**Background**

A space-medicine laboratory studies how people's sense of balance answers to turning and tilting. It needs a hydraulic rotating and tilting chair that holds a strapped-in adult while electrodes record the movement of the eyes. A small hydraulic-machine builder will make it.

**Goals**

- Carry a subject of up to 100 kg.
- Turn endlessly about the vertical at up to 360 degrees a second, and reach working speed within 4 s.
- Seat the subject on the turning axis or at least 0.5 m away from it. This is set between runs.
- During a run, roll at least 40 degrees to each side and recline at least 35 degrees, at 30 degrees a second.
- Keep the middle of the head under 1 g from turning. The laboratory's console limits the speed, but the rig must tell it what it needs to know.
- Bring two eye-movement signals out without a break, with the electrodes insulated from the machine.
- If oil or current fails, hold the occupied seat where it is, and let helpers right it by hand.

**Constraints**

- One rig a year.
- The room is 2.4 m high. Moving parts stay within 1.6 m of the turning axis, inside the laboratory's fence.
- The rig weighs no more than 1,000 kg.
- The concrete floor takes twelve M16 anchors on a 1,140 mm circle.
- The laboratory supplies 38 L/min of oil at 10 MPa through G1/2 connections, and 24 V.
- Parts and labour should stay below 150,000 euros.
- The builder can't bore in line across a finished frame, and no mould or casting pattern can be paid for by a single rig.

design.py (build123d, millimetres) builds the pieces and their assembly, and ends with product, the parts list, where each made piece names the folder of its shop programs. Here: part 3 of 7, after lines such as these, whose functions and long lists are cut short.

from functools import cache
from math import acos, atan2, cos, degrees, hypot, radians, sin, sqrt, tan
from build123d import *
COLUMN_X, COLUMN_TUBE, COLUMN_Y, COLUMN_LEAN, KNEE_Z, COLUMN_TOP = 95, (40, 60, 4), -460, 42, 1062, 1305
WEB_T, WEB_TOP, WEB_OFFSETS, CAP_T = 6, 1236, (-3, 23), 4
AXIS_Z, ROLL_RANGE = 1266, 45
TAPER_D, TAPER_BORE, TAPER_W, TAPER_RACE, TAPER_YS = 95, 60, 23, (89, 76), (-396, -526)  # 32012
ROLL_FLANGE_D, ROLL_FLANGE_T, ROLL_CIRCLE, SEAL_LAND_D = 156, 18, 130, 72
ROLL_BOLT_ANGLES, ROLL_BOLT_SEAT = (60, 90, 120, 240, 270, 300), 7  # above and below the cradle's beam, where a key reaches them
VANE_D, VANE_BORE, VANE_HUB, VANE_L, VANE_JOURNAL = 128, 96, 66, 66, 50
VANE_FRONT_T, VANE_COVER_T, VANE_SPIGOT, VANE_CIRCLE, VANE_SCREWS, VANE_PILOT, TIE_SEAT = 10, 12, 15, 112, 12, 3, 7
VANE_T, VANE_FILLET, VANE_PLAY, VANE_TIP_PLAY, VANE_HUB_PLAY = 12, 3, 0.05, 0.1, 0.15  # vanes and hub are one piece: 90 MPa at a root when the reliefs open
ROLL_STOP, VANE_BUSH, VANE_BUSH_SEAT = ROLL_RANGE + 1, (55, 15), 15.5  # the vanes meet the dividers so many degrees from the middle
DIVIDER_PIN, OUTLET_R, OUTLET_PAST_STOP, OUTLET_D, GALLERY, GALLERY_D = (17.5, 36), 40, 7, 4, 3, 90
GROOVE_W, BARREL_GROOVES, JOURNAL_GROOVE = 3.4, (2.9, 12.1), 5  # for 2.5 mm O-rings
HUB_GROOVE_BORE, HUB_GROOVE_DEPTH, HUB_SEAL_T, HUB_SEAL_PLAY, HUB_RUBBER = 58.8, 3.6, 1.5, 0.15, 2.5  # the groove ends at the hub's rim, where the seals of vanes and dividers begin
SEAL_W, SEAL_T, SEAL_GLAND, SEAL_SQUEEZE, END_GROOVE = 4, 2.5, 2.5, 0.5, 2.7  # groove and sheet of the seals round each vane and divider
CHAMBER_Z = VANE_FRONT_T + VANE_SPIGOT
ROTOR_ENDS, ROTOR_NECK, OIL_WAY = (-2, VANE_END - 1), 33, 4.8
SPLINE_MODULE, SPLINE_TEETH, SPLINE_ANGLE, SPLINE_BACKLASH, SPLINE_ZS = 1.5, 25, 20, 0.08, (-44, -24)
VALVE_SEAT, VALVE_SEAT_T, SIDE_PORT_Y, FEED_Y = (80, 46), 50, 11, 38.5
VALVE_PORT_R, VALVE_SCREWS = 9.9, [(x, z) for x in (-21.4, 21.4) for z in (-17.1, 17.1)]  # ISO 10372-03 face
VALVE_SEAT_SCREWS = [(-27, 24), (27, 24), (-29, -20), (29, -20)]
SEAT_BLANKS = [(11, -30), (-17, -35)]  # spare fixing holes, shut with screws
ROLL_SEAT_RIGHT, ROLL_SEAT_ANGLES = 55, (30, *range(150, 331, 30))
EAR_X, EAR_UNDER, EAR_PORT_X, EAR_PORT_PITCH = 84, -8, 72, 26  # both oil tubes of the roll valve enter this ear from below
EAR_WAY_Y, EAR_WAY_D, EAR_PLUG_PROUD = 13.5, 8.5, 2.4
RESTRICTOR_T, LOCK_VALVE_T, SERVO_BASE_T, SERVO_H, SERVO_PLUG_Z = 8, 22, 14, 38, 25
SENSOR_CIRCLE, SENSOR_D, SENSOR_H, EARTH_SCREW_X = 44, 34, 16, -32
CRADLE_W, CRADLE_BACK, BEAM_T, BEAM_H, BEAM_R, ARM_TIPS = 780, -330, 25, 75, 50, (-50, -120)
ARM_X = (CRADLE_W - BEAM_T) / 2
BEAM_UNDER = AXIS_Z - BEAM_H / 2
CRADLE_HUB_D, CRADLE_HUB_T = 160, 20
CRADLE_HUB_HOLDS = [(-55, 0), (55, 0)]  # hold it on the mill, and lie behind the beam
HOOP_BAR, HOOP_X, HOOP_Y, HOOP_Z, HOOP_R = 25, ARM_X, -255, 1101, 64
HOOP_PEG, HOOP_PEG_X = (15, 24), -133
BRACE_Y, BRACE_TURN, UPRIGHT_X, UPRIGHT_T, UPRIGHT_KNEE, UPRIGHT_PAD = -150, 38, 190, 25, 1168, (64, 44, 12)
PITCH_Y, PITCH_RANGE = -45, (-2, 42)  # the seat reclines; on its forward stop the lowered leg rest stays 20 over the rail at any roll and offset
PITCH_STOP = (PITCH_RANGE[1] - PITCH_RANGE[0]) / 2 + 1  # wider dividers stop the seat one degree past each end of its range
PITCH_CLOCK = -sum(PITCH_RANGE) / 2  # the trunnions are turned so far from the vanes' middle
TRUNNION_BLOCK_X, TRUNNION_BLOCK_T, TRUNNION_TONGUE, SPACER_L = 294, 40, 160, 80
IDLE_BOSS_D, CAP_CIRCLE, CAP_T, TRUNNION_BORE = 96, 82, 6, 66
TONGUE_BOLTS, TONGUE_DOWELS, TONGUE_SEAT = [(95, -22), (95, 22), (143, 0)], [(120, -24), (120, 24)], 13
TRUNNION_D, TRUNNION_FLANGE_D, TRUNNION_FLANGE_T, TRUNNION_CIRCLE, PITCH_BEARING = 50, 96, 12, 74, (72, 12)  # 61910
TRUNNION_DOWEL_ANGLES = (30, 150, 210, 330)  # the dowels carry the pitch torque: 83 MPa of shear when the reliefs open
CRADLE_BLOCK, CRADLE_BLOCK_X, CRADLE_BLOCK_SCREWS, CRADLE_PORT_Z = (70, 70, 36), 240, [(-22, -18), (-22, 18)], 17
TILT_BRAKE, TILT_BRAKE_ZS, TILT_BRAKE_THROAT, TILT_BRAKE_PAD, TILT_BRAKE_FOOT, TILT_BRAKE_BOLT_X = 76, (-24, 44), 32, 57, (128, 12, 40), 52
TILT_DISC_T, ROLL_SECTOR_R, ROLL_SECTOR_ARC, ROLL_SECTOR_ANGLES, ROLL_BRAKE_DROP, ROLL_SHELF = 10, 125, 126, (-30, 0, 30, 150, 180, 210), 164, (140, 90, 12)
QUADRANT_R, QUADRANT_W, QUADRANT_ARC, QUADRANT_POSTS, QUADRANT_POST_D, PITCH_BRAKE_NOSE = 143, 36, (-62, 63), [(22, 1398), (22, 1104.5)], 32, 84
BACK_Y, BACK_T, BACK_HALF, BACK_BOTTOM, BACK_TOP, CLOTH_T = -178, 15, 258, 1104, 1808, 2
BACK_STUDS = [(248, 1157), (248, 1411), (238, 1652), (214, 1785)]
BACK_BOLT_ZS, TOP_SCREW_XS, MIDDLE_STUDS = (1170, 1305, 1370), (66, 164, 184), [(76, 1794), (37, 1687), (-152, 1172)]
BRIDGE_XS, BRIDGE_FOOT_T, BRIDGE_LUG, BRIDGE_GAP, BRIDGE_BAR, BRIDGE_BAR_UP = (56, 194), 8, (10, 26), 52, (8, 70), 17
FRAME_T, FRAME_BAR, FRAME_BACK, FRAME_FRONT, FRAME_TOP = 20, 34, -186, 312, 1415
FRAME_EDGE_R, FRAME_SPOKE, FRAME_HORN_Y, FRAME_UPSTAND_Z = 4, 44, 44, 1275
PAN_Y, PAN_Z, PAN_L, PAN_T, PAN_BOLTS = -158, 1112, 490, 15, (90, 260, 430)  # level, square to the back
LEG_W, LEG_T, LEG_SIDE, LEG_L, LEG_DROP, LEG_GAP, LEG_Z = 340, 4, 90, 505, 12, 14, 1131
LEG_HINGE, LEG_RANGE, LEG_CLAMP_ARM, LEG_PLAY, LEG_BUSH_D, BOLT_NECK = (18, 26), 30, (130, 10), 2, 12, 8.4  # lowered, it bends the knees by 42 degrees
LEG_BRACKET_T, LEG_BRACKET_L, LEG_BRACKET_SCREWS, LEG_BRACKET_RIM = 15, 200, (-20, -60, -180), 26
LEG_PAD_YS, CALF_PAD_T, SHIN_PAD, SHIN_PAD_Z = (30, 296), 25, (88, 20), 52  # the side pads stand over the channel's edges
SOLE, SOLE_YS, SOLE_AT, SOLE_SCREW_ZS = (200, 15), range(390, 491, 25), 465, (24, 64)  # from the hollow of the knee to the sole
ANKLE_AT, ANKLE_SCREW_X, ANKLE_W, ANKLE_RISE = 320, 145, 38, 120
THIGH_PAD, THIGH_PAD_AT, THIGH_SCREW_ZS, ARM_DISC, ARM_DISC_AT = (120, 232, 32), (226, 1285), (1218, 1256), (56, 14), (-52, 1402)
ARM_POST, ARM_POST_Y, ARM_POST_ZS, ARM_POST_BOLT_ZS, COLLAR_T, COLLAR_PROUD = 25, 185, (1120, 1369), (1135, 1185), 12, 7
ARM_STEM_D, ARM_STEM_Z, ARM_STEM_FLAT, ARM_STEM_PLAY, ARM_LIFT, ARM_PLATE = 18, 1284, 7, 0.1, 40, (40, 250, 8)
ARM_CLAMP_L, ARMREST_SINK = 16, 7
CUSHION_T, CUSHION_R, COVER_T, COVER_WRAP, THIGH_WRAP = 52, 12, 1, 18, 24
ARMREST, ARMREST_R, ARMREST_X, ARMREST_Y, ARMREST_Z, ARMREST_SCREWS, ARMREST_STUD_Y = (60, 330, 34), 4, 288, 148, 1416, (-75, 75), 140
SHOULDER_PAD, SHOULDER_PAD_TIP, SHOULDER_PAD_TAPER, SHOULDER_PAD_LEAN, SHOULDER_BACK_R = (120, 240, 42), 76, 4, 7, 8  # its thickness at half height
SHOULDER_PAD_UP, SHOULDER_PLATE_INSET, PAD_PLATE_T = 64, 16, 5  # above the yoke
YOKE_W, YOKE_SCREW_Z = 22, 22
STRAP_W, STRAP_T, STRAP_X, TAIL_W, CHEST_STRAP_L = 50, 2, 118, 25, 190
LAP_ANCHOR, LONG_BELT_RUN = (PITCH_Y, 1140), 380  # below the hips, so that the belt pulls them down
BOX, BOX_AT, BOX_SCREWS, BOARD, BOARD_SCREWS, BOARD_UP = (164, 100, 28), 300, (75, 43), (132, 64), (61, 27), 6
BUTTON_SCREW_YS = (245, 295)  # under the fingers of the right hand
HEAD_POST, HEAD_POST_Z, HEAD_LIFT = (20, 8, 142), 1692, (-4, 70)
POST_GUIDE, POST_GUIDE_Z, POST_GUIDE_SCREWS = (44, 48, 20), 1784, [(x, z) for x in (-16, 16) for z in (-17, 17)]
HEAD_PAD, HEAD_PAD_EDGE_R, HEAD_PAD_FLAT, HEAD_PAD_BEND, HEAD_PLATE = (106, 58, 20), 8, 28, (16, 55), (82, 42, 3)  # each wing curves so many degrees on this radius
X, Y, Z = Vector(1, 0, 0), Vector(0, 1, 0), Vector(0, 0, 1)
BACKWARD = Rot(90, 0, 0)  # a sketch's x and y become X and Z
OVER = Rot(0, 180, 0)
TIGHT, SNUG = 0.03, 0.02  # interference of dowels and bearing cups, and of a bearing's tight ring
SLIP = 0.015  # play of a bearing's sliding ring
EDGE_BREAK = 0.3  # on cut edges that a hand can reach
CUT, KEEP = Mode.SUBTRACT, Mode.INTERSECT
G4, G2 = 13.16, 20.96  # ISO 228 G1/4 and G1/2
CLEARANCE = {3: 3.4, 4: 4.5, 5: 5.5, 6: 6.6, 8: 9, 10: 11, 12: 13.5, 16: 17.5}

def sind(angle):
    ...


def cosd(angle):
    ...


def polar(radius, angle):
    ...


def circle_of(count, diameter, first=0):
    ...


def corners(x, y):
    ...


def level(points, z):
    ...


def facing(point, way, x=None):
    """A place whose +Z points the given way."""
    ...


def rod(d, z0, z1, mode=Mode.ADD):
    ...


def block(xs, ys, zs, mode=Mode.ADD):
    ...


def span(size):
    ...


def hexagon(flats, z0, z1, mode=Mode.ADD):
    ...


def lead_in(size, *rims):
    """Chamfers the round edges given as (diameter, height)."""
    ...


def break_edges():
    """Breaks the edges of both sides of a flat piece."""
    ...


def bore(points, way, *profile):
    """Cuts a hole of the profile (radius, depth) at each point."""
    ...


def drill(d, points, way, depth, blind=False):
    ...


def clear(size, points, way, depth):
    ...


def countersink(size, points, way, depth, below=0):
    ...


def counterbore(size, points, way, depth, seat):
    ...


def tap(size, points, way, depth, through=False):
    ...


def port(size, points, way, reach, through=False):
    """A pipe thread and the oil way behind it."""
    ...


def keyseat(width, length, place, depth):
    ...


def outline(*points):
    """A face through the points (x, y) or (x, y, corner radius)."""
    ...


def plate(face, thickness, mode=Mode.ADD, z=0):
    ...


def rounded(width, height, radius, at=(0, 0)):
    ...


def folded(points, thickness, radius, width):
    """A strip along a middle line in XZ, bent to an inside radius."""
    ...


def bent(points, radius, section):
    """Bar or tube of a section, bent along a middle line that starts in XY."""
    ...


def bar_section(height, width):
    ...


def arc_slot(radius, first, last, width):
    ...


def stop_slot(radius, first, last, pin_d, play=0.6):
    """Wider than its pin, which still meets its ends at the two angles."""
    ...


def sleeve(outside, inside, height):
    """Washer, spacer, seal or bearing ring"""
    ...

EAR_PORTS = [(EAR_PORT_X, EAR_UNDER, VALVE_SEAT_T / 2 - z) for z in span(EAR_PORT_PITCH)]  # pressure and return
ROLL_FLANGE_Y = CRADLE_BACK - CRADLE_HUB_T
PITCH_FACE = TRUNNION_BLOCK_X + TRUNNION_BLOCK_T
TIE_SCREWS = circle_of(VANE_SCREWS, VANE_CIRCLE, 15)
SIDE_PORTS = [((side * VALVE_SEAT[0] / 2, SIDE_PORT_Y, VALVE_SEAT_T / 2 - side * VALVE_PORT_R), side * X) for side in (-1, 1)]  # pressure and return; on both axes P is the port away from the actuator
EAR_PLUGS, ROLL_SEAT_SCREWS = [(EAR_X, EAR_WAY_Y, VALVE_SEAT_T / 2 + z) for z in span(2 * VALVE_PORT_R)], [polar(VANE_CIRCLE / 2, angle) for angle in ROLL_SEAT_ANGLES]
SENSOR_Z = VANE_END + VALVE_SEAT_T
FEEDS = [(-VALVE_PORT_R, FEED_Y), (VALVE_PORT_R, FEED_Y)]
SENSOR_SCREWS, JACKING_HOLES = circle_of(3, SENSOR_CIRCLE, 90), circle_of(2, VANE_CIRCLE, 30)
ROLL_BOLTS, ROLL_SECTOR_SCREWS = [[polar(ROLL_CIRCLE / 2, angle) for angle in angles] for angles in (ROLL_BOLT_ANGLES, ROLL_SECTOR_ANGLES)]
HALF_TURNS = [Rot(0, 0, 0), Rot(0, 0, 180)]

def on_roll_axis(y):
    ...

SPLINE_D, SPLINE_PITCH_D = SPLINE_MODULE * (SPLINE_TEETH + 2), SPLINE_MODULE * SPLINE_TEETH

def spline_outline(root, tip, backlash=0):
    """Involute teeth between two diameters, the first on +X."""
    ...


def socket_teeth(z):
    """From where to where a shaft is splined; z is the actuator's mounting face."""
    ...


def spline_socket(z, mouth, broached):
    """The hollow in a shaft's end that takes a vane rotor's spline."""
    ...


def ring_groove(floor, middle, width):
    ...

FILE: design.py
def vane_plate(flange, cover, stop, rim_screws=()):
    """Closes the barrel. A gallery round its spigot, between two O-rings, joins two opposite chambers.

    In the last degrees before a stop the vanes' ends cover the outlets, and the trapped oil cushions them.
    """
    face, gallery, outlets = flange + VANE_SPIGOT, flange + VANE_SPIGOT / 2, circle_of(2, 2 * OUTLET_R, stop + OUTLET_PAST_STOP)
    with BuildPart() as end:
        rod(VANE_D, 0, flange)
        rod(VANE_BORE - 0.05, 0, face)
        for z in BARREL_GROOVES:
            ring_groove(VANE_BORE - 4, flange + z, GROOVE_W)
        ring_groove(GALLERY_D, gallery, GALLERY)
        if not cover:
            rod(TAPER_D - 0.08, -VANE_PILOT, 0)
        rod(VANE_JOURNAL + 0.2, -VANE_PILOT, face, CUT)
        rod(VANE_BUSH[0] - TIGHT, face - VANE_BUSH_SEAT, face, CUT)  # seat for an ISO 3547 bush
        rod(VANE_JOURNAL + 4.05, JOURNAL_GROOVE - GROOVE_W / 2, JOURNAL_GROOVE + GROOVE_W / 2, CUT)
        lead_in(0.3, (VANE_BORE - 0.05, face), (VANE_BUSH[0] - TIGHT, face))
        lead_in(0.6, (VANE_D, 0), (VANE_D, flange), *[(TAPER_D - 0.08, -VANE_PILOT)] * (not cover))
        add(Pos(0, 0, face - HUB_GROOVE_DEPTH) * sleeve(VANE_HUB, HUB_GROOVE_BORE, HUB_GROOVE_DEPTH), mode=CUT)
        drill(6, [(-side * DIVIDER_PIN[0], side * DIVIDER_PIN[1], face) for side in (-1, 1)], -Z, 9, blind=True)
        drill(OUTLET_D, level(outlets, face), -Z, VANE_SPIGOT / 2 + 2, blind=True)
        for point in [*outlets, FEEDS[1]]:
            out = Vector(point).normalized()
            drill(GALLERY - 0.5, [out * GALLERY_D / 2 + Z * gallery], -out, GALLERY_D / 2 - hypot(*point), blind=True)
        if cover:
            counterbore(6, level(TIE_SCREWS, 0), Z, flange, TIE_SEAT)
            drill(OIL_WAY, level(FEEDS[:1], 0), Z, face)  # on through the upper divider, to the front plate
            drill(OIL_WAY, level(FEEDS[1:], 0), Z, gallery + 2, blind=True)
            tap(6, level(VALVE_SEAT_SCREWS, 0), Z, 11)
            tap(6 if rim_screws else 5, level(rim_screws or JACKING_HOLES, 0), Z, flange, through=True)  # screws in these jack the cover out
        else:
            drill(OIL_WAY, level(FEEDS[1:], face), -Z, VANE_SPIGOT / 2 + 2, blind=True)
            clear(6, level(TIE_SCREWS, 0), Z, flange)
    return end.part


@cache
def make_vane_front_plate():
    return vane_plate(VANE_FRONT_T, False, ROLL_STOP)


@cache
def make_vane_end_cover():
    return vane_plate(VANE_COVER_T, True, ROLL_STOP, [(-x, y) for x, y in ROLL_SEAT_SCREWS])


@cache
def make_pitch_front_plate():
    return vane_plate(VANE_FRONT_T, False, PITCH_STOP)


@cache
def make_pitch_end_cover():
    return vane_plate(VANE_COVER_T, True, PITCH_STOP)


@cache
def make_hub_seal():
    """Runs on the unbroken end face of the hub. The square rubber ring behind it fills the outer side of the groove, so that no oil passes round it."""
    return sleeve(VANE_HUB - HUB_SEAL_PLAY, HUB_GROOVE_BORE + HUB_SEAL_PLAY, HUB_SEAL_T)


@cache
def make_vane_barrel():
    length = VANE_L + 2 * VANE_SPIGOT
    with BuildPart() as barrel:
        rod(VANE_D, 0, length)
        rod(VANE_BORE, 0, length, CUT)
        lead_in(0.6, (VANE_BORE, 0), (VANE_BORE, length), (VANE_D, 0), (VANE_D, length))
        clear(6, level(TIE_SCREWS, 0), Z, length)
    return barrel.part


VANE_ENDS, VANE_TIP_D, ROTOR_JOURNAL = (VANE_PLAY, VANE_L - VANE_PLAY), VANE_BORE - 2 * VANE_TIP_PLAY, VANE_JOURNAL - 0.03
HUB_ENDS = [CHAMBER_Z + z for z in VANE_ENDS]


@cache
def vane_rotor_blank():
    """As it comes off the lathe."""
    with BuildPart() as blank:
        rod(SPLINE_D, *SPLINE_ZS)
        rod(ROTOR_NECK, SPLINE_ZS[1], ROTOR_ENDS[0])
        rod(ROTOR_JOURNAL, *ROTOR_ENDS)
        rod(VANE_TIP_D, *HUB_ENDS)
        lead_in(1, (SPLINE_D, SPLINE_ZS[0]), *[(ROTOR_JOURNAL, z) for z in ROTOR_ENDS])
        tap(5, [(0, 0, ROTOR_ENDS[1])], -Z, 12)
    return blank.part


@cache
def make_vane_rotor():
    with BuildSketch() as chambers:
        Rectangle(VANE_D, VANE_D)
        Circle(VANE_HUB / 2, mode=CUT)
        Rectangle(VANE_D, VANE_T, mode=CUT)
        fillet([v for v in chambers.vertices() if abs(abs(v.Y) - VANE_T / 2) < 0.01 and abs(v.X) < VANE_HUB / 2], VANE_FILLET)
    with BuildSketch() as gaps:
        Circle(SPLINE_D)
        add(spline_outline(SPLINE_D - 4.5 * SPLINE_MODULE, SPLINE_D + 0.2, SPLINE_BACKLASH), mode=CUT)
    with BuildPart() as rotor:
        add(vane_rotor_blank())
        plate(chambers.sketch, VANE_L, CUT, CHAMBER_Z)
        plate(gaps.sketch, SPLINE_ZS[1] - SPLINE_ZS[0], CUT, SPLINE_ZS[0])
        with Locations(*HALF_TURNS):
            block((VANE_BORE / 2 - SEAL_GLAND, VANE_BORE), span(SEAL_W), HUB_ENDS, CUT)
        for side in (-1, 1):
            for z in (HUB_ENDS[0] + END_GROOVE - SEAL_W, HUB_ENDS[1] - END_GROOVE + SEAL_W):
                keyseat(SEAL_W, 2 * SEAL_W, facing((side * VANE_BORE / 2, 0, z), side * X, Z), (VANE_BORE - VANE_HUB) / 2)
    return rotor.part


DIVIDER_PINS = [(-DIVIDER_PIN[0], DIVIDER_PIN[1], VANE_ENDS[0]), (*DIVIDER_PIN, VANE_ENDS[1])]


def seal_frame(inner, outer, thickness, grown=0):
    """In XY: X from one radius to the other, Y along the chamber. It lies in its groove, and grown is drawn into the walls."""
    with BuildPart() as frame:
        block((inner - grown, outer + grown), (-grown, VANE_L + grown), span(thickness))
        block((inner + SEAL_GLAND, outer - SEAL_GLAND), (SEAL_GLAND, VANE_L - SEAL_GLAND), span(thickness), CUT)
    return frame.part


def divider(stop):
    """A sector whose flanks are the vanes' stops."""
    with BuildPart() as sector:
        rod(VANE_BORE - 2 * VANE_PLAY, *VANE_ENDS)
        rod(VANE_HUB + 2 * VANE_HUB_PLAY, *VANE_ENDS, CUT)
        for turn in (stop, -stop):
            with Locations(Rot(0, 0, turn)):
                block(span(2 * VANE_BORE), (-VANE_BORE, VANE_T / 2), VANE_ENDS, CUT)
        fillet(sector.edges().filter_by(Axis.Z).sort_by(Axis.Y)[:2], VANE_FILLET + 0.5)
        add(Rot(0, 0, 90) * BACKWARD * seal_frame(VANE_HUB / 2, VANE_BORE / 2, SEAL_W, 1), mode=CUT)
        for point, way in zip(DIVIDER_PINS, (Z, -Z)):
            drill(6 - TIGHT, [point], way, 12, blind=True)
        drill(OIL_WAY, level(FEEDS[1:], 0), Z, VANE_L)
    return sector.part


@cache
def make_divider():
    return divider(ROLL_STOP)


@cache
def make_pitch_divider():
    return divider(PITCH_STOP)


@cache
def make_vane_seal():
    """Over the vane's tip and down both its ends, as far as the hub seals."""
    with BuildPart() as seal:
        add(seal_frame(0, VANE_BORE / 2, SEAL_T, SEAL_SQUEEZE))
        block((-VANE_HUB, VANE_HUB / 2 - 0.3), span(3 * VANE_L), span(SEAL_T), CUT)
    return seal.part


@cache
def make_divider_seal():
    return seal_frame(VANE_HUB / 2, VANE_BORE / 2, SEAL_T, SEAL_SQUEEZE)


def valve_seat_holes(way_y):
    """The servo valve's face, its ways down to the cross ways at way_y and on to the chambers, and the fixings round the sensor."""
    top, middle = VALVE_SEAT[1], VALVE_SEAT_T / 2
    drill(9, [(0, 0, 0)], Z, VALVE_SEAT_T)
    drill(OIL_WAY, [(0, top, middle + z) for z in span(2 * VALVE_PORT_R)], -Y, top - way_y, blind=True)
    drill(OIL_WAY, [(x, top, middle) for x, _ in FEEDS], -Y, top - FEED_Y + 3, blind=True)
    bore(level(FEEDS, 0), Z, (4.5, 0), (4.5, 1.2), (OIL_WAY / 2, 1.2), (OIL_WAY / 2, middle + 3), (0, middle + 3 + 0.3 * OIL_WAY))
    tap(6, [(x, top, middle + z) for x, z in VALVE_SCREWS], -Y, 13)
    counterbore(6, level(VALVE_SEAT_SCREWS, VALVE_SEAT_T), -Z, VALVE_SEAT_T, 4)
    tap(3, level(SENSOR_SCREWS, VALVE_SEAT_T), -Z, 6)
    tap(4, level([(EARTH_SCREW_X, 0), *SEAT_BLANKS], VALVE_SEAT_T), -Z, 8)

@cache
def make_roll_valve_seat():
    """The actuator's round, bolted end. It carries the servo valve on its flat top."""
    top = VALVE_SEAT[1]
    with BuildPart() as seat:
        rod(VANE_D, 0, VALVE_SEAT_T)
        block((-VANE_D, ROLL_SEAT_RIGHT), (-VANE_D, top), (0, VALVE_SEAT_T), KEEP)
        plate(outline((0, EAR_UNDER), (EAR_X, EAR_UNDER, 2), (EAR_X, top, 4), (0, top)), VALVE_SEAT_T)
        fillet(seat.edges().filter_by(Axis.Z).sort_by_distance((ROLL_SEAT_RIGHT, EAR_UNDER, 0))[0], 6.5)
        port(G4, EAR_PORTS, Y, EAR_WAY_Y - EAR_UNDER + 4)
        bore(EAR_PLUGS, -X, (5, 0), (5, 8), (EAR_WAY_D / 2, 8), (EAR_WAY_D / 2, EAR_X + 2), (0, EAR_X + 2 + 0.3 * EAR_WAY_D))  # M10 for the plugs
        counterbore(6, level(ROLL_SEAT_SCREWS, VALVE_SEAT_T), -Z, VALVE_SEAT_T, 4)
        valve_seat_holes(EAR_WAY_Y - 3)
    return seat.part


@cache
def make_pitch_valve_seat():
    """Carries the servo valve, and leads its four ports to the sides and to the chambers."""
    w, top = VALVE_SEAT
    with BuildPart() as seat:
        rod(2 * top, 0, VALVE_SEAT_T)
        block(span(w), (0, top), (0, VALVE_SEAT_T))
        block(span(w), span(2 * top), (0, VALVE_SEAT_T), KEEP)
        for point, out in SIDE_PORTS:
            port(G4, [point], -out, w / 2 + 3)
        valve_seat_holes(SIDE_PORT_Y)
    return seat.part


@cache
def make_restrictor_plate():
    with BuildPart() as part:
        plate(rounded(68, VALVE_SEAT_T - 2, 2), RESTRICTOR_T)
        clear(6, level(VALVE_SCREWS, 0), Z, RESTRICTOR_T)
        drill(OIL_WAY, level(circle_of(2, 2 * VALVE_PORT_R, 90), 0), Z, RESTRICTOR_T)
        drill(1.5, level(circle_of(2, 2 * VALVE_PORT_R), 0), Z, RESTRICTOR_T)  # these hold a runaway to about 55 degrees a second
        drill(9, level(circle_of(4, 2 * VALVE_PORT_R), 0), Z, 1.2)  # for O-rings 6 x 1.5
    return part.part


@cache
def lock_valve():
    """Two seated check valves shut both chambers; only supply pressure lifts them. Its caps cover the reliefs and the hand release."""
    with BuildPart() as valve:
        plate(rounded(64, VALVE_SEAT_T - 2, 2), LOCK_VALVE_T)
        with Locations(facing((0, 0, LOCK_VALVE_T / 2), X)):
            hexagon(17, -38, 38)
        clear(6, level(VALVE_SCREWS, 0), Z, LOCK_VALVE_T)
        drill(OIL_WAY, level(circle_of(4, 2 * VALVE_PORT_R), 0), Z, LOCK_VALVE_T)
    return valve.part


@cache
def servo_valve():
    with BuildPart() as valve:
        plate(rounded(62, VALVE_SEAT_T - 4, 3), SERVO_BASE_T)
        plate(rounded(54, 40, 5), SERVO_BASE_T + 1)
        plate(rounded(56, 42, 6), SERVO_H - SERVO_BASE_T - 1, z=SERVO_BASE_T + 1)
        with Locations(facing((28, 0, SERVO_PLUG_Z), X)):
            rod(15, 0, 56)
            for z in (2, 18, 34):
                rod(20, z, z + 12)
        drill(13, level(VALVE_SCREWS, SERVO_H), -Z, SERVO_H - SERVO_BASE_T)
        clear(6, level(VALVE_SCREWS, 0), Z, SERVO_BASE_T)
    return valve.part


@cache
def angle_sensor():
    """Reads the magnet across an air gap; the console sets its zero."""
    with BuildPart() as case:
        rod(SENSOR_D + 4, 0, 3)
        with Locations(*SENSOR_SCREWS):
            rod(9, 0, 3)
        rod(SENSOR_D, 0, SENSOR_H)
        rod(SENSOR_D - 6, SENSOR_H - 2, SENSOR_H, CUT)
        with PolarLocations(8, 3, 30):
            rod(4, SENSOR_H - 2, SENSOR_H)
        rod(12, 0, 7.5, CUT)
        clear(3, level(SENSOR_SCREWS, 0), Z, 3)
    return case.part


@cache
def magnet_stem():
    """Seats on its shoulder in the rotor's end."""
    with BuildPart() as stem:
        rod(5, -10, 0)
        rod(7, 0, SENSOR_Z - ROTOR_ENDS[1])
        hexagon(7, SENSOR_Z - ROTOR_ENDS[1], SENSOR_Z - ROTOR_ENDS[1] + 6)
    return stem.part


# ---- Cradle

BEAM_Y = CRADLE_BACK + BEAM_T / 2
BEAM_PATH = [(-ARM_X, ARM_TIPS[0]), (-ARM_X, BEAM_Y), (ARM_X, BEAM_Y), (ARM_X, ARM_TIPS[1])]
HOOP_PATH = [(-HOOP_X, BEAM_UNDER), (-HOOP_X, HOOP_Z), (HOOP_X, HOOP_Z), (HOOP_X, BEAM_UNDER)]
BRACE_RUN = (BRACE_Y - HOOP_Y - HOOP_BAR / 2 * (1 + sind(BRACE_TURN))) / cosd(BRACE_TURN)
BRACE_PATH = [(0, 0), (0, HOOP_Z - BEAM_UNDER), (BRACE_RUN, HOOP_Z - BEAM_UNDER)]
BRACES = [Pos(side * ARM_X, BRACE_Y, BEAM_UNDER) * Rot(0, 0, -90 - side * BRACE_TURN) * BACKWARD for side in (-1, 1)]
CRADLE_BLOCK_AT = Pos(CRADLE_BLOCK_X, CRADLE_BACK, AXIS_Z - 3) * BACKWARD
FRAME_OUT = BACK_HALF + FRAME_T
TRUNNION_X = BACK_HALF - TRUNNION_FLANGE_T
TRUNNION_SCREWS, CAP_SCREWS = circle_of(6, TRUNNION_CIRCLE), [polar(CAP_CIRCLE / 2, angle) for angle in (100, 180, 260)]
TRUNNION_DOWELS = [polar(TRUNNION_CIRCLE / 2, angle) for angle in TRUNNION_DOWEL_ANGLES]


def on_pitch_axis(side, x):
    """+Z points outward, +X toward the back."""
    return facing((side * x, PITCH_Y, AXIS_Z), side * X, -Y)


@cache
def make_cradle_beam():
    with BuildPart() as beam:
        bent(BEAM_PATH, BEAM_R, bar_section(BEAM_H, BEAM_T))
        tap(8, [(CRADLE_BLOCK_X + x, CRADLE_BACK, z - 3) for x, z in CRADLE_BLOCK_SCREWS], Y, 16)
    return beam.part


@cache
def make_cradle_hoop():
    with BuildPart() as hoop:
        bent(HOOP_PATH, HOOP_R, bar_section(HOOP_BAR, HOOP_BAR))
    return hoop.part


@cache
def make_hoop_peg():
    with BuildPart() as peg:
        rod(HOOP_PEG[0], -HOOP_PEG[1], 0)
    return peg.part


@cache
def make_cradle_brace():
    with BuildPart() as brace:
        bent(BRACE_PATH, HOOP_R, bar_section(HOOP_BAR, HOOP_BAR))
    return brace.part


@cache
def make_cradle_upright():
    (back, front), foot, top = (HOOP_Y + y for y in span(HOOP_BAR)), HOOP_Z + HOOP_BAR / 2, BEAM_UNDER - UPRIGHT_PAD[2]
    with BuildPart() as upright:
        plate(outline((back, foot), (front, foot), (front, UPRIGHT_KNEE + 4, 40), (CRADLE_BACK + BEAM_T + 12, top), (CRADLE_BACK, top), (back, UPRIGHT_KNEE - 6, 25)), UPRIGHT_T)
    return upright.part


@cache
def make_upright_pad():
    top, bottom, h = UPRIGHT_PAD
    with BuildPart() as pad:
        plate(outline((-top / 2, 0), (-bottom / 2, -h), (bottom / 2, -h), (top / 2, 0)), BEAM_T)
    return pad.part


@cache
def make_cradle_hub():
    with BuildPart() as hub:
        rod(CRADLE_HUB_D, 0, CRADLE_HUB_T)
        rod(TAPER_BORE, 0, CRADLE_HUB_T, CUT)
        lead_in(1, (TAPER_BORE, CRADLE_HUB_T), (CRADLE_HUB_D, CRADLE_HUB_T))
        counterbore(12, level(ROLL_BOLTS, 0), Z, CRADLE_HUB_T, ROLL_BOLT_SEAT)
        clear(6, level(CRADLE_HUB_HOLDS, 0), Z, CRADLE_HUB_T)
    return hub.part


def trunnion_block(braked):
    """Both blocks are shimmed into line on a 50 mm bar, bolted to the welded cradle, and then reamed with it for their dowels."""
    with BuildPart() as boss:
        rod(VANE_D if braked else IDLE_BOSS_D, 0, TRUNNION_BLOCK_T)
        block((0, TRUNNION_TONGUE), span(BEAM_H), (0, TRUNNION_BLOCK_T))
        fillet([e for e in boss.edges().filter_by(Axis.Z) if 20 < e.center().X < 60], 12)
        if braked:
            plate(outline((0, -VANE_D / 2), (0, VANE_D / 2), (-PITCH_BRAKE_NOSE, VANE_D / 2, 2), (-PITCH_BRAKE_NOSE, -VANE_D / 2, 2)), TRUNNION_BLOCK_T)
        rod(TRUNNION_BORE, 0, TRUNNION_BLOCK_T, CUT)
        rod(PITCH_BEARING[0] - SNUG / 2, 0, PITCH_BEARING[1], CUT)  # seat for a 61910
        tap(6, level(TIE_SCREWS if braked else CAP_SCREWS, TRUNNION_BLOCK_T), -Z, 14)
        counterbore(12, level(TONGUE_BOLTS, 0), Z, TRUNNION_BLOCK_T, TONGUE_SEAT)
        drill(10, level(TONGUE_DOWELS, 0), Z, TRUNNION_BLOCK_T)
        if braked:
            rod(TAPER_D, TRUNNION_BLOCK_T - VANE_PILOT - 1, TRUNNION_BLOCK_T, CUT)
            tap(10, [(-PITCH_BRAKE_NOSE, y, TRUNNION_BLOCK_T / 2) for y in span(2 * TILT_BRAKE_BOLT_X)], X, 18)
    return boss.part


@cache
def make_trunnion_block():
    return trunnion_block(False)


@cache
def make_drive_trunnion_block():
    return trunnion_block(True)


SPACER_T = ARM_X - BEAM_T / 2 - PITCH_FACE


@cache
def make_arm_spacer():
    with BuildPart() as spacer:
        block((TRUNNION_TONGUE - SPACER_L, TRUNNION_TONGUE), span(BEAM_H), (0, SPACER_T))
        tap(12, level(TONGUE_BOLTS, 0), Z, SPACER_T, through=True)
        drill(10 - TIGHT, level(TONGUE_DOWELS, 0), Z, SPACER_T)
    return spacer.part


@cache
def make_trunnion_cap():
    with BuildPart() as cap:
        rod(IDLE_BOSS_D, 0, CAP_T)
        rod(TRUNNION_BORE - 0.2, -VANE_PILOT, 0)
        lead_in(1, (IDLE_BOSS_D, CAP_T), (TRUNNION_BORE - 0.2, -VANE_PILOT))
        clear(6, level(CAP_SCREWS, 0), Z, CAP_T)
    return cap.part


def trunnion(driven, broached=False):
    end = (socket_teeth(PITCH_FACE)[1] + 2 if driven else TRUNNION_BLOCK_X + PITCH_BEARING[1] + 4) - TRUNNION_X
    with BuildPart() as shaft:
        rod(TRUNNION_FLANGE_D, 0, TRUNNION_FLANGE_T)
        rod(TRUNNION_D - SLIP, 0, end)  # slides through a 61910
        lead_in(1, (TRUNNION_D - SLIP, end), (TRUNNION_FLANGE_D, 0))
        countersink(8, level(TRUNNION_SCREWS, 0), Z, TRUNNION_FLANGE_T)
        drill(10, level(TRUNNION_DOWELS, 0), Z, TRUNNION_FLANGE_T)
        if driven:
            spline_socket(PITCH_FACE - TRUNNION_X, end, broached)
    return shaft.part


@cache
def make_idle_trunnion():
    return trunnion(False)


@cache
def make_drive_trunnion(broached=True):
    return trunnion(True, broached)


TRUNNION_SPACER_L = TRUNNION_BLOCK_X - FRAME_OUT - 0.1  # faced to suit the welded cradle


@cache
def make_trunnion_spacer():
    with BuildPart() as ring:
        rod(58, 0, TRUNNION_SPACER_L)
        rod(TRUNNION_D + 0.2, 0, TRUNNION_SPACER_L, CUT)
        lead_in(0.5, (TRUNNION_D + 0.2, 0), (TRUNNION_D + 0.2, TRUNNION_SPACER_L))
    return ring.part


@cache
def make_cradle_manifold():
    w, h, depth = CRADLE_BLOCK
    with BuildPart() as body:
        plate(rounded(w, h, 3), depth)
        for side in (-1, 1):
            port(G4, [(w / 2, side * CRADLE_PORT_Z, depth / 2)], -X, w / 2 + 5)
            port(G4, [(5, side * h / 2, depth / 2)], -side * Y, h / 2 - CRADLE_PORT_Z + 5)
        counterbore(8, level(CRADLE_BLOCK_SCREWS, depth), -Z, depth, 9)
    return body.part


# ---- Brakes of roll and pitch

ROLL_SECTOR = on_roll_axis(ROLL_FLANGE_Y - ROLL_FLANGE_T)
ROLL_BRAKE = ROLL_SECTOR * Pos(0, -ROLL_BRAKE_DROP, TILT_DISC_T / 2)
ROLL_SHELF_Y = COLUMN_Y + WEB_OFFSETS[1] + WEB_T / 2
PITCH_BRAKE = facing((TRUNNION_BLOCK_X + TRUNNION_BLOCK_T / 2, PITCH_Y + PITCH_BRAKE_NOSE, AXIS_Z), X, -Z)
QUADRANT_X = PITCH_BRAKE.position.X - TILT_DISC_T / 2
TILT_BRAKE_BOLTS = [facing((x, TILT_BRAKE_FOOT[1], 0), Y, Z) for x in span(2 * TILT_BRAKE_BOLT_X)]


def tilt_brake_port(side):
    return side * TILT_BRAKE / 2, 40, 24


@cache
def tilt_brake(side):
    """The jaw opens toward +Y, round a disc on z = 0. Springs shut it; oil at the port on this side, or the screw on its cap, opens it."""
    (w, t, depth), (back, front) = TILT_BRAKE_FOOT, TILT_BRAKE_ZS
    with BuildPart() as body:
        plate(rounded(TILT_BRAKE, TILT_BRAKE, 8, (0, TILT_BRAKE / 2)), front - back, z=back)
        block(span(w), (0, t), span(depth))
        block(span(TILT_BRAKE), (TILT_BRAKE_THROAT, TILT_BRAKE), span(TILT_DISC_T + 1), CUT)
        with Locations((0, TILT_BRAKE_PAD)):
            hexagon(17, front, front + 6)
        clear(10, [(x, 0, 0) for x in span(2 * TILT_BRAKE_BOLT_X)], Y, t)
        port(G4, [tilt_brake_port(side)], -side * X, 18)
    return body.part


@cache
def make_roll_brake_sector():
    with BuildPart() as sector:
        rod(2 * ROLL_SECTOR_R, 0, TILT_DISC_T)
        plate(outline((0, 0), *[polar(2 * ROLL_SECTOR_R, turn - 90) for turn in (-ROLL_SECTOR_ARC / 2, 0, ROLL_SECTOR_ARC / 2)]), TILT_DISC_T, KEEP)
        rod(ROLL_FLANGE_D, 0, TILT_DISC_T)
        fillet([e for e in sector.edges().filter_by(Axis.Z) if e.center().Y < -1], 8)
        rod(SEAL_LAND_D + 0.6, 0, TILT_DISC_T, CUT)
        countersink(8, level(ROLL_SECTOR_SCREWS, TILT_DISC_T), -Z, TILT_DISC_T)
    return sector.part


@cache
def make_roll_brake_shelf():
    w, reach, t = ROLL_SHELF
    with BuildPart() as shelf:
        plate(outline((-w / 2, 0), (w / 2, 0), (w / 2, reach, 10), (-w / 2, reach, 10)), t, z=-t)
        tap(10, [(x, ROLL_BRAKE.position.Y - ROLL_SHELF_Y, 0) for x in span(2 * TILT_BRAKE_BOLT_X)], -Z, t, through=True)
    return shelf.part


@cache
def make_pitch_brake_quadrant():
    eyes = [(y - PITCH_Y, z - AXIS_Z) for y, z in QUADRANT_POSTS]
    tail = Vector(polar(QUADRANT_R, QUADRANT_ARC[0]))
    with BuildPart() as quadrant:
        plate(arc_slot(QUADRANT_R, *QUADRANT_ARC, QUADRANT_W), TILT_DISC_T)
        break_edges()
        with BuildPart():
            with BuildSketch():
                SlotCenterPoint((tail + eyes[1]) / 2, eyes[1], QUADRANT_POST_D)
                with Locations(eyes[0]):
                    Circle(QUADRANT_POST_D / 2)
            extrude(amount=TILT_DISC_T)
            break_edges()
        clear(12, level(eyes, 0), Z, TILT_DISC_T)
    return quadrant.part


@cache
def make_quadrant_post():
    return sleeve(QUADRANT_POST_D, CLEARANCE[12], QUADRANT_X - FRAME_OUT)


# ---- Seat

BACK_AT = Pos(0, BACK_Y) * BACKWARD  # on the back plate's rear face
PAN = Pos(0, PAN_Y, PAN_Z)  # on the pan's top face
LEG_AT = Pos(0, PAN_Y + PAN_L + LEG_GAP, LEG_Z) * Rot(-LEG_DROP, 0, 0)  # under the leg rest's floor, at the knee
LEG_BRACKET_X = (LEG_W + LEG_BRACKET_T) / 2 + LEG_PLAY
LEG_CLAMP = tuple(Vector(LEG_HINGE) + Vector(polar(*LEG_CLAMP_ARM)))[:2]
CALF = LEG_AT * Pos(0, ANKLE_AT)
BOX_PLACE = PAN * Pos(0, BOX_AT, -PAN_T) * OVER
ALL_STUDS = [(side * x, z) for side in (-1, 1) for x, z in BACK_STUDS] + MIDDLE_STUDS
GUIDE_HOLES = [(x, POST_GUIDE_Z + z) for x, z in POST_GUIDE_SCREWS]
FRAME_BOLTS = [(BACK_Y + BACK_T / 2, z) for z in BACK_BOLT_ZS] + [(PAN_Y + y, PAN_Z - PAN_T / 2) for y in PAN_BOLTS]
ARM_POST_X, ARM_PLATE_Z, COLLAR_Z = FRAME_OUT + ARM_POST / 2, ARMREST_Z - ARM_PLATE[2], ARM_POST_ZS[1] - COLLAR_T / 2
THIGH_SCREWS, ARM_POST_BOLTS = [[(ARM_POST_Y, z) for z in zs] for zs in (THIGH_SCREW_ZS, ARM_POST_BOLT_ZS)]
ARMREST_HOLE_X = ARM_POST_X - ARMREST_X


def back_outline(inset=0, bottom=BACK_BOTTOM):
    half = [(BACK_HALF - inset, bottom + inset, 48 - inset), (BACK_HALF - inset, 1665, 120), (BACK_HALF - 20 - inset, BACK_TOP - inset, 56 - inset)]
    return outline(*half, *[(-p[0], *p[1:]) for p in half[::-1]])


@cache
def make_back_plate():
    with BuildPart() as back:
        plate(back_outline(), BACK_T, z=-BACK_T)
        break_edges()
        for x in (-118, 118):
            for z, h in ((1300, 190), (1550, 250)):
                plate(rounded(196, h, 25, (x, z)), BACK_T, CUT, -BACK_T)
        plate(rounded(HEAD_POST[0] + 0.2, 300, 3.5, (0, HEAD_POST_Z + 140)), HEAD_POST[1] + 0.1, CUT, -HEAD_POST[1] - 0.1)
        tap(6, level(ALL_STUDS, 0), -Z, BACK_T, through=True)
        tap(5, level(GUIDE_HOLES, 0), -Z, BACK_T, through=True)
        for side in (-1, 1):
            tap(8, [(side * BACK_HALF, z, -BACK_T / 2) for z in BACK_BOLT_ZS], -side * X, 18)
        tap(6, [(side * x, BACK_TOP, -BACK_T / 2) for side in (-1, 1) for x in TOP_SCREW_XS], -Y, 19)
    return back.part


@cache
def make_strap_bridge():
    """Stands on the backrest's top edge, over a shoulder; the strap's loop swings on the bar between its lugs."""
    (w, h), foot = BRIDGE_LUG, BRIDGE_FOOT_T
    lugs = [p for x in (STRAP_X + BRIDGE_GAP / 2 + w, STRAP_X - BRIDGE_GAP / 2) for p in ((x, foot, 2), (x, h, 4), (x - w, h, 4), (x - w, foot, 2))]
    with BuildPart() as bridge:
        plate(outline((BRIDGE_XS[0], 0), (BRIDGE_XS[1], 0), (BRIDGE_XS[1], foot, 3), *lugs, (BRIDGE_XS[0], foot, 3)), BACK_T, z=-BACK_T / 2)
        clear(6, [(x, foot, 0) for x in TOP_SCREW_XS], -Y, foot)
        drill(BRIDGE_BAR[0] - TIGHT, [(BRIDGE_XS[0], BRIDGE_BAR_UP, 0)], X, BRIDGE_XS[1] - BRIDGE_XS[0])
    return bridge.part


@cache
def make_back_cloth():
    with BuildPart() as cloth:
        plate(back_outline(), CLOTH_T)
        plate(rounded(POST_GUIDE[0] + 1, 2 * POST_GUIDE[1] + 1, 1, (0, POST_GUIDE_Z + POST_GUIDE[1] / 2)), CLOTH_T, CUT)
        clear(6, level(ALL_STUDS, 0), Z, CLOTH_T)
    return cloth.part


def cushion(face_of, height, radius, inset=0):
    """A cushion's solid, so far inside its cover; face_of(inset) is its outline."""
    with BuildPart() as pad:
        plate(face_of(inset), height - 2 * inset, z=inset)
        fillet(pad.edges().group_by(Axis.Z)[-1], radius - inset)
    return pad.part


def cover(face_of, height, radius, wrap=COVER_WRAP):
    """Cloth drawn over a cushion and turned in behind it."""
    with BuildPart() as cloth:
        add(cushion(face_of, height, radius))
        add(cushion(face_of, height, radius, COVER_T), mode=CUT)
        plate(face_of(wrap), COVER_T, CUT)
    return cloth.part


def back_cushion_outline(inset):
    return Pos(0, -BACK_TOP) * back_outline(inset + 2, 1178)


def seat_cushion_outline(inset):
    return rounded(480 - 2 * inset, 440 - 2 * inset, 40 - inset)


def thigh_pad_outline(inset):
    return rounded(THIGH_PAD[0] - 2 * inset, THIGH_PAD[1] - 2 * inset, 52 - inset)


def shoulder_pad_outline(inset):
    """Broad at the upper arm, and narrow at the top."""
    (w, h, _), tip = SHOULDER_PAD, SHOULDER_PAD_TIP
    with BuildSketch() as face:
        add(outline((-w / 2, -h / 2, 42), (w / 2, -h / 2, 42), (tip / 2, h / 2, 38), (-tip / 2, h / 2, 38)))
        if inset:
            offset(amount=-inset)
    return face.sketch


def shoulder_cushion(inset=0):
    """A wedge with round edges, so far inside its cover; its back lies on z = 0."""
    with BuildPart() as pad:
        plate(shoulder_pad_outline(inset), 2 * SHOULDER_PAD[2], z=inset)
        split(bisect_by=Plane(Pos(0, 0, SHOULDER_PAD[2]) * Rot(-SHOULDER_PAD_TAPER, 0, 0) * Pos(0, 0, -inset)), keep=Keep.BOTTOM)
        fillet(pad.faces().sort_by(Axis.Z)[-1].edges(), CUSHION_R + COVER_T - inset)
        fillet(pad.faces().sort_by(Axis.Z)[0].edges(), SHOULDER_BACK_R + COVER_T - inset)
    return pad.part


def pad_curve(length, up):
    """The line of a head pad, so far in front of its back: flat in the middle, with both wings curved toward the head."""
    angle, radius = HEAD_PAD_BEND
    with BuildLine() as curve:
        Line((-HEAD_PAD_FLAT / 2, up), (HEAD_PAD_FLAT / 2, up))
        for side in (-1, 1):
            arc = JernArc((side * HEAD_PAD_FLAT / 2, up), (side, 0), radius - up, side * angle)
            Line(arc @ 1, arc @ 1 + (arc % 1) * ((length - HEAD_PAD_FLAT) / 2 - radius * radians(angle)))
    return Wire(curve.line.edges())


def head_cushion(inset=0):
    """So far inside its cover; the middle of its back lies on z = 0."""
    length, w, t = HEAD_PAD
    middle = pad_curve(length - t, t / 2)
    with BuildPart() as pad:
        with BuildSketch(Plane.XZ):
            SlotArc(middle, t - 2 * inset)
        extrude(amount=w / 2 - inset, both=True)
        fillet(pad.edges().filter_by(Axis.Y, reverse=True), HEAD_PAD_EDGE_R + COVER_T - inset)
    return pad.part


def calf_pad_outline(inset):
    return rounded(LEG_W - 2 * (LEG_T + SHIN_PAD[1] + 2 + inset), LEG_PAD_YS[1] - LEG_PAD_YS[0] - 2 * inset, 22 - inset)


def shin_pad_outline(inset):
    return rounded(SHIN_PAD[0] - 2 * inset, LEG_PAD_YS[1] - LEG_PAD_YS[0] - 2 * inset, 22 - inset)


BACK_CUSHION, SEAT_CUSHION = (back_cushion_outline, CUSHION_T, CUSHION_R + COVER_T), (seat_cushion_outline, CUSHION_T, CUSHION_R + COVER_T)
THIGH_CUSHION = (thigh_pad_outline, THIGH_PAD[2], CUSHION_R + COVER_T)
SHOULDER_SCREWS = [(0, y - SHOULDER_PAD_UP) for y in span(2 * YOKE_SCREW_Z)]
SHOULDER_SEAM, HEAD_SEAM = (YOKE_W - 6, 2 * YOKE_SCREW_Z + 16, 6), (HEAD_PAD_FLAT - 4, HEAD_PLATE[1] - 12, 6)  # each cover is gathered round this gap, which its yoke or plate hides
CALF_CUSHION, SHIN_CUSHION = (calf_pad_outline, CALF_PAD_T, 8 + COVER_T), (shin_pad_outline, SHIN_PAD[1], 8 + COVER_T)


@cache
def make_back_foam():
    return cushion(*BACK_CUSHION, COVER_T)


@cache
def make_back_cover():
    return cover(*BACK_CUSHION)


@cache
def make_seat_foam():
    return cushion(*SEAT_CUSHION, COVER_T)


@cache
def make_seat_cover():
    return cover(*SEAT_CUSHION)


@cache
def make_thigh_foam():
    return cushion(*THIGH_CUSHION, COVER_T)


@cache
def make_thigh_cover():
    return cover(*THIGH_CUSHION, THIGH_WRAP)


@cache
def make_shoulder_foam():
    with BuildPart() as foam:
        add(shoulder_cushion(COVER_T))
        plate(shoulder_pad_outline(SHOULDER_PLATE_INSET - 0.5), COVER_T + PAD_PLATE_T, CUT)
        drill(8, level(SHOULDER_SCREWS, COVER_T + PAD_PLATE_T), Z, 3, blind=True)
    return foam.part


@cache
def make_shoulder_cover():
    """Goes all round the foam and its plate."""
    with BuildPart() as cloth:
        add(shoulder_cushion())
        add(shoulder_cushion(COVER_T), mode=CUT)
        plate(rounded(*SHOULDER_SEAM, (0, -SHOULDER_PAD_UP)), 2 * COVER_T, CUT)
    return cloth.part


@cache
def make_head_foam():
    return head_cushion(COVER_T)


@cache
def make_head_cover():
    with BuildPart() as cloth:
        add(head_cushion())
        add(head_cushion(COVER_T), mode=CUT)
        plate(rounded(*HEAD_SEAM), 2 * COVER_T, CUT)
    return cloth.part


@cache
def make_calf_foam():
    return cushion(*CALF_CUSHION, COVER_T)


@cache
def make_calf_cover():
    return cover(*CALF_CUSHION)


@cache
def make_shin_foam():
    return cushion(*SHIN_CUSHION, COVER_T)


@cache
def make_shin_cover():
    return cover(*SHIN_CUSHION)


@cache
def make_side_frame():
    """A bar that runs along the seat, up the backrest and forward to the disc; two spokes carry the trunnion."""
    back, top, half = FRAME_BACK + FRAME_BAR, FRAME_TOP - FRAME_BAR, FRAME_SPOKE / 2
    under, floor = (PAN_Z - PAN_T / 2 + z for z in span(FRAME_BAR))
    upstand = [(ARM_POST_Y + half, floor, 30), (ARM_POST_Y + half, FRAME_UPSTAND_Z, 16), (ARM_POST_Y - half, FRAME_UPSTAND_Z, 16), (ARM_POST_Y - half, floor, 30)]
    with BuildPart() as frame:
        with BuildSketch() as side:
            add(outline((FRAME_BACK, under, 62), (FRAME_FRONT, under, 16), (FRAME_FRONT, floor, 16), *upstand, (PITCH_Y + half, floor, 30), (PITCH_Y + half, AXIS_Z + half),
                        (back, AXIS_Z + half, 10), (back, top, 22), (FRAME_HORN_Y, top, 16), (FRAME_HORN_Y, FRAME_TOP, 16), (FRAME_BACK, FRAME_TOP, 55)))
            add(outline((back, floor, 28), (PITCH_Y - half, floor, 10), (PITCH_Y - half, AXIS_Z - half), (back, AXIS_Z - half, 10)), mode=CUT)
            with Locations((PITCH_Y, AXIS_Z)):
                Circle(TRUNNION_FLANGE_D / 2 + FRAME_EDGE_R)
            fillet(side.vertices().sort_by_distance((PITCH_Y - half, AXIS_Z - half, 0))[:4], 10)
        extrude(amount=FRAME_T)
        fillet(frame.edges().filter_by(Axis.Z, reverse=True), FRAME_EDGE_R)
        with Locations(Pos(PITCH_Y, AXIS_Z) * Rot(0, 0, PITCH_CLOCK)):
            rod(TRUNNION_D + 0.4, 0, FRAME_T, CUT)
            tap(8, [(y, x, 0) for x, y in TRUNNION_SCREWS], Z, FRAME_T, through=True)
            drill(10 - TIGHT, [(y, x, 0) for x, y in TRUNNION_DOWELS], Z, FRAME_T)
        clear(8, level(FRAME_BOLTS, 0), Z, FRAME_T)
        clear(6, level(THIGH_SCREWS, 0), Z, FRAME_T)
        tap(12, level(QUADRANT_POSTS, 0), Z, FRAME_T, through=True)
        tap(10, level([LAP_ANCHOR], 0), Z, FRAME_T, through=True)
        tap(8, level([ARM_DISC_AT, *ARM_POST_BOLTS], 0), Z, FRAME_T, through=True)
    return frame.part


@cache
def make_armrest_post():
    """Bolted to the outside of the frame; the armrest's stem slides in its bore."""
    low, high = ARM_POST_ZS
    with BuildPart() as post:
        block(span(ARM_POST), span(ARM_POST), (low - high, 0))
        bore([(0, 0, 0)], -Z, (ARM_STEM_D / 2 + 0.5, 0), (ARM_STEM_D / 2, 0.5), (ARM_STEM_D / 2, high - ARM_STEM_Z + 3), (0, high - ARM_STEM_Z + 3 + 0.3 * ARM_STEM_D))
        clear(8, [(ARM_POST / 2, 0, z - high) for z in ARM_POST_BOLT_ZS], -X, ARM_POST)
        clear(6, [(ARM_POST / 2, 0, z - high) for z in THIGH_SCREW_ZS], -X, ARM_POST)
        clear(8, [(0, -ARM_POST / 2, COLLAR_Z - high)], Y, ARM_POST / 2)
    return post.part


@cache
def make_post_collar():
    """Welded round the post's mouth; its screw presses the stem against the far side of the bore."""
    w = ARM_POST + 2 * COLLAR_PROUD
    with BuildPart() as collar:
        plate(rounded(w, w, 8), COLLAR_T, z=-COLLAR_T / 2)
        block(span(ARM_POST + 0.4), span(ARM_POST + 0.4), span(COLLAR_T), CUT)
        tap(8, [(0, -w / 2, 0)], Y, COLLAR_PROUD, through=True)
    return collar.part


ARM_FLAT_ZS = COLLAR_Z - ARM_STEM_Z - ARM_LIFT - 4, COLLAR_Z - ARM_STEM_Z + 4


@cache
def make_armrest_stem():
    """The clamp screw bears on its flat, which keeps the armrest from turning and ends the lift."""
    d, length = ARM_STEM_D - ARM_STEM_PLAY, ARMREST_Z - 2 - ARM_STEM_Z
    with BuildPart() as stem:
        rod(d, 0, length)
        lead_in(1, (d, 0), (d, length))
        block(span(d), (-d, -ARM_STEM_FLAT), ARM_FLAT_ZS, CUT)
    return stem.part


@cache
def make_armrest_plate():
    with BuildPart() as part:
        plate(rounded(*ARM_PLATE[:2], 10), ARM_PLATE[2])
        rod(ARM_STEM_D + 0.2, 0, ARM_PLATE[2], CUT)
        tap(6, [(0, ARMREST_Y + y - ARM_POST_Y, 0) for y in ARMREST_SCREWS], Z, ARM_PLATE[2], through=True)
        tap(5, [(0, y - ARM_POST_Y, 0) for y in BUTTON_SCREW_YS], Z, ARM_PLATE[2], through=True)
    return part.part


PAN_SCREWS = [(side * LEG_BRACKET_X, PAN_L + y, 0) for side in (-1, 1) for y in LEG_BRACKET_SCREWS]

@cache
def make_seat_pan():
    with BuildPart() as pan:
        plate(rounded(2 * BACK_HALF, PAN_L, 10, (0, PAN_L / 2)), PAN_T, z=-PAN_T)
        break_edges()
        for side in (-1, 1):
            tap(8, [(side * BACK_HALF, y, -PAN_T / 2) for y in PAN_BOLTS], -side * X, 18)
        countersink(8, PAN_SCREWS, -Z, PAN_T)
        tap(4, [(x, BOX_AT + y, -PAN_T) for x, y in corners(*BOX_SCREWS)], Z, 9)
        tap(3, [(x, BOX_AT + y, -PAN_T) for x, y in corners(*BOARD_SCREWS)], Z, 9.5)
    return pan.part


def on_leg(y, z):
    """A point of the leg rest, seen from the side."""
    return tuple((LEG_AT * Pos(0, y, z)).position)[1:]


@cache
def make_leg_bracket():
    """The leg rest swings on its hinge screw; the ends of the slot are its stops."""
    knee, under, hinge, (arm, first) = PAN_Y + PAN_L, PAN_Z - PAN_T, on_leg(*LEG_HINGE), LEG_CLAMP_ARM
    rim = [(*on_leg(*tuple(Vector(LEG_HINGE) + Vector(polar(arm + LEG_BRACKET_RIM + 6, first + turn)))[:2]), radius) for turn, radius in ((19, 14), (-10, 120), (-LEG_RANGE - 10, 24))]
    with BuildPart() as bracket:
        plate(outline((knee - LEG_BRACKET_L, under), (knee + 2, under), (knee + 2, hinge[1] + LEG_BRACKET_RIM, 16), *rim, (knee, under - 56, 60), (knee - LEG_BRACKET_L, under - 28, 8)), LEG_BRACKET_T, z=-LEG_BRACKET_T / 2)
        plate(Pos(*hinge) * stop_slot(arm, first - LEG_DROP - LEG_RANGE, first - LEG_DROP, 8), LEG_BRACKET_T, CUT, -LEG_BRACKET_T / 2)
        break_edges()
        tap(8, [(knee + y, under, 0) for y in LEG_BRACKET_SCREWS], -Y, 18)
        tap(8, [(*hinge, -LEG_BRACKET_T / 2)], Z, LEG_BRACKET_T, through=True)
    return bracket.part


@cache
def coach_bolt(length):
    """ISO 8678 M8"""
    with BuildPart() as bolt:
        rod(20, 0, 4)
        fillet(bolt.edges().sort_by(Axis.Z)[-1], 3.5)
        block(span(BOLT_NECK), span(BOLT_NECK), (-3, 0))
        rod(8, -length, 0)
    return bolt.part


@cache
def star_knob():
    """DIN 6336, 40 across, tapped M8"""
    with BuildPart() as part:
        rod(40, 13, 25)
        drill(12, level(circle_of(7, 46), 25), -Z, 12)
        rod(18, 0, 13)
        rod(8, 0, 25, CUT)
    return part.part


@cache
def make_leg_rest(broken=True):
    side, middle = (LEG_W - LEG_T) / 2, LEG_T / 2
    with BuildPart() as rest:
        folded([(-side, LEG_SIDE), (-side, middle), (side, middle), (side, LEG_SIDE)], LEG_T, LEG_T, LEG_L)
        with Locations((0, -LEG_L / 2)):
            for y, turn, depth in ((0, 135, 28), (LEG_L, 45, 5)):  # at the knee, the corners end behind the side pads
                with Locations(Pos(0, y, LEG_SIDE) * Rot(turn, 0, 0)):
                    block(span(LEG_W), (-depth, 20), span(4 * depth), CUT)
            if broken:
                cheeks = rest.faces().filter_by(Axis.X)
                chamfer([e for cheek in cheeks for e in cheek.edges() if e.center().Z > 3 * LEG_T], EDGE_BREAK)
            clear(8, [(-LEG_W / 2, y, z) for y in SOLE_YS for z in SOLE_SCREW_ZS], X, LEG_W)
            if broken:
                chamfer([e for e in rest.edges() if e.is_closed], EDGE_BREAK)
            drill(LEG_BUSH_D + 0.3, [(-LEG_W / 2, *LEG_HINGE)], X, LEG_W)
            with Locations((0, *LEG_CLAMP)):
                block(span(LEG_W), span(BOLT_NECK + 0.3), span(BOLT_NECK + 0.3), CUT)
            clear(6, [(x, ANKLE_AT, 0) for x in span(2 * ANKLE_SCREW_X)], Z, LEG_T)
    return rest.part


@cache
def make_sole_plate():
    half, (h, t) = LEG_W / 2 - LEG_T - 0.1, SOLE
    with BuildPart() as sole:
        plate(outline((-half, LEG_T + 1, 6), (half, LEG_T + 1, 6), (half, h, 30), (-half, h, 30)), t, z=-t / 2)
        break_edges()
        for side in (-1, 1):
            tap(8, [(side * half, z, 0) for z in SOLE_SCREW_ZS], -side * X, 18)
    return sole.part


@cache
def make_armrest():
    with BuildPart() as rest:
        plate(rounded(*ARMREST[:2], 6), ARMREST[2])
        fillet(rest.edges().group_by(Axis.Z)[-1], ARMREST_R)
        counterbore(6, [(ARMREST_HOLE_X, y, ARMREST[2]) for y in ARMREST_SCREWS], -Z, ARMREST[2], ARMREST_SINK)
        drill(2.8, [(ARMREST[0] / 2, y, 10) for y in span(2 * ARMREST_STUD_Y)], -X, 18, blind=True)
    return rest.part


@cache
def make_armrest_disc():
    """Fends the sleeve and the lap belt off the cradle."""
    with BuildPart() as disc:
        rod(ARM_DISC[0], 0, ARM_DISC[1])
        lead_in(2, ARM_DISC)
        countersink(8, [(0, 0, ARM_DISC[1])], -Z, ARM_DISC[1])
    return disc.part
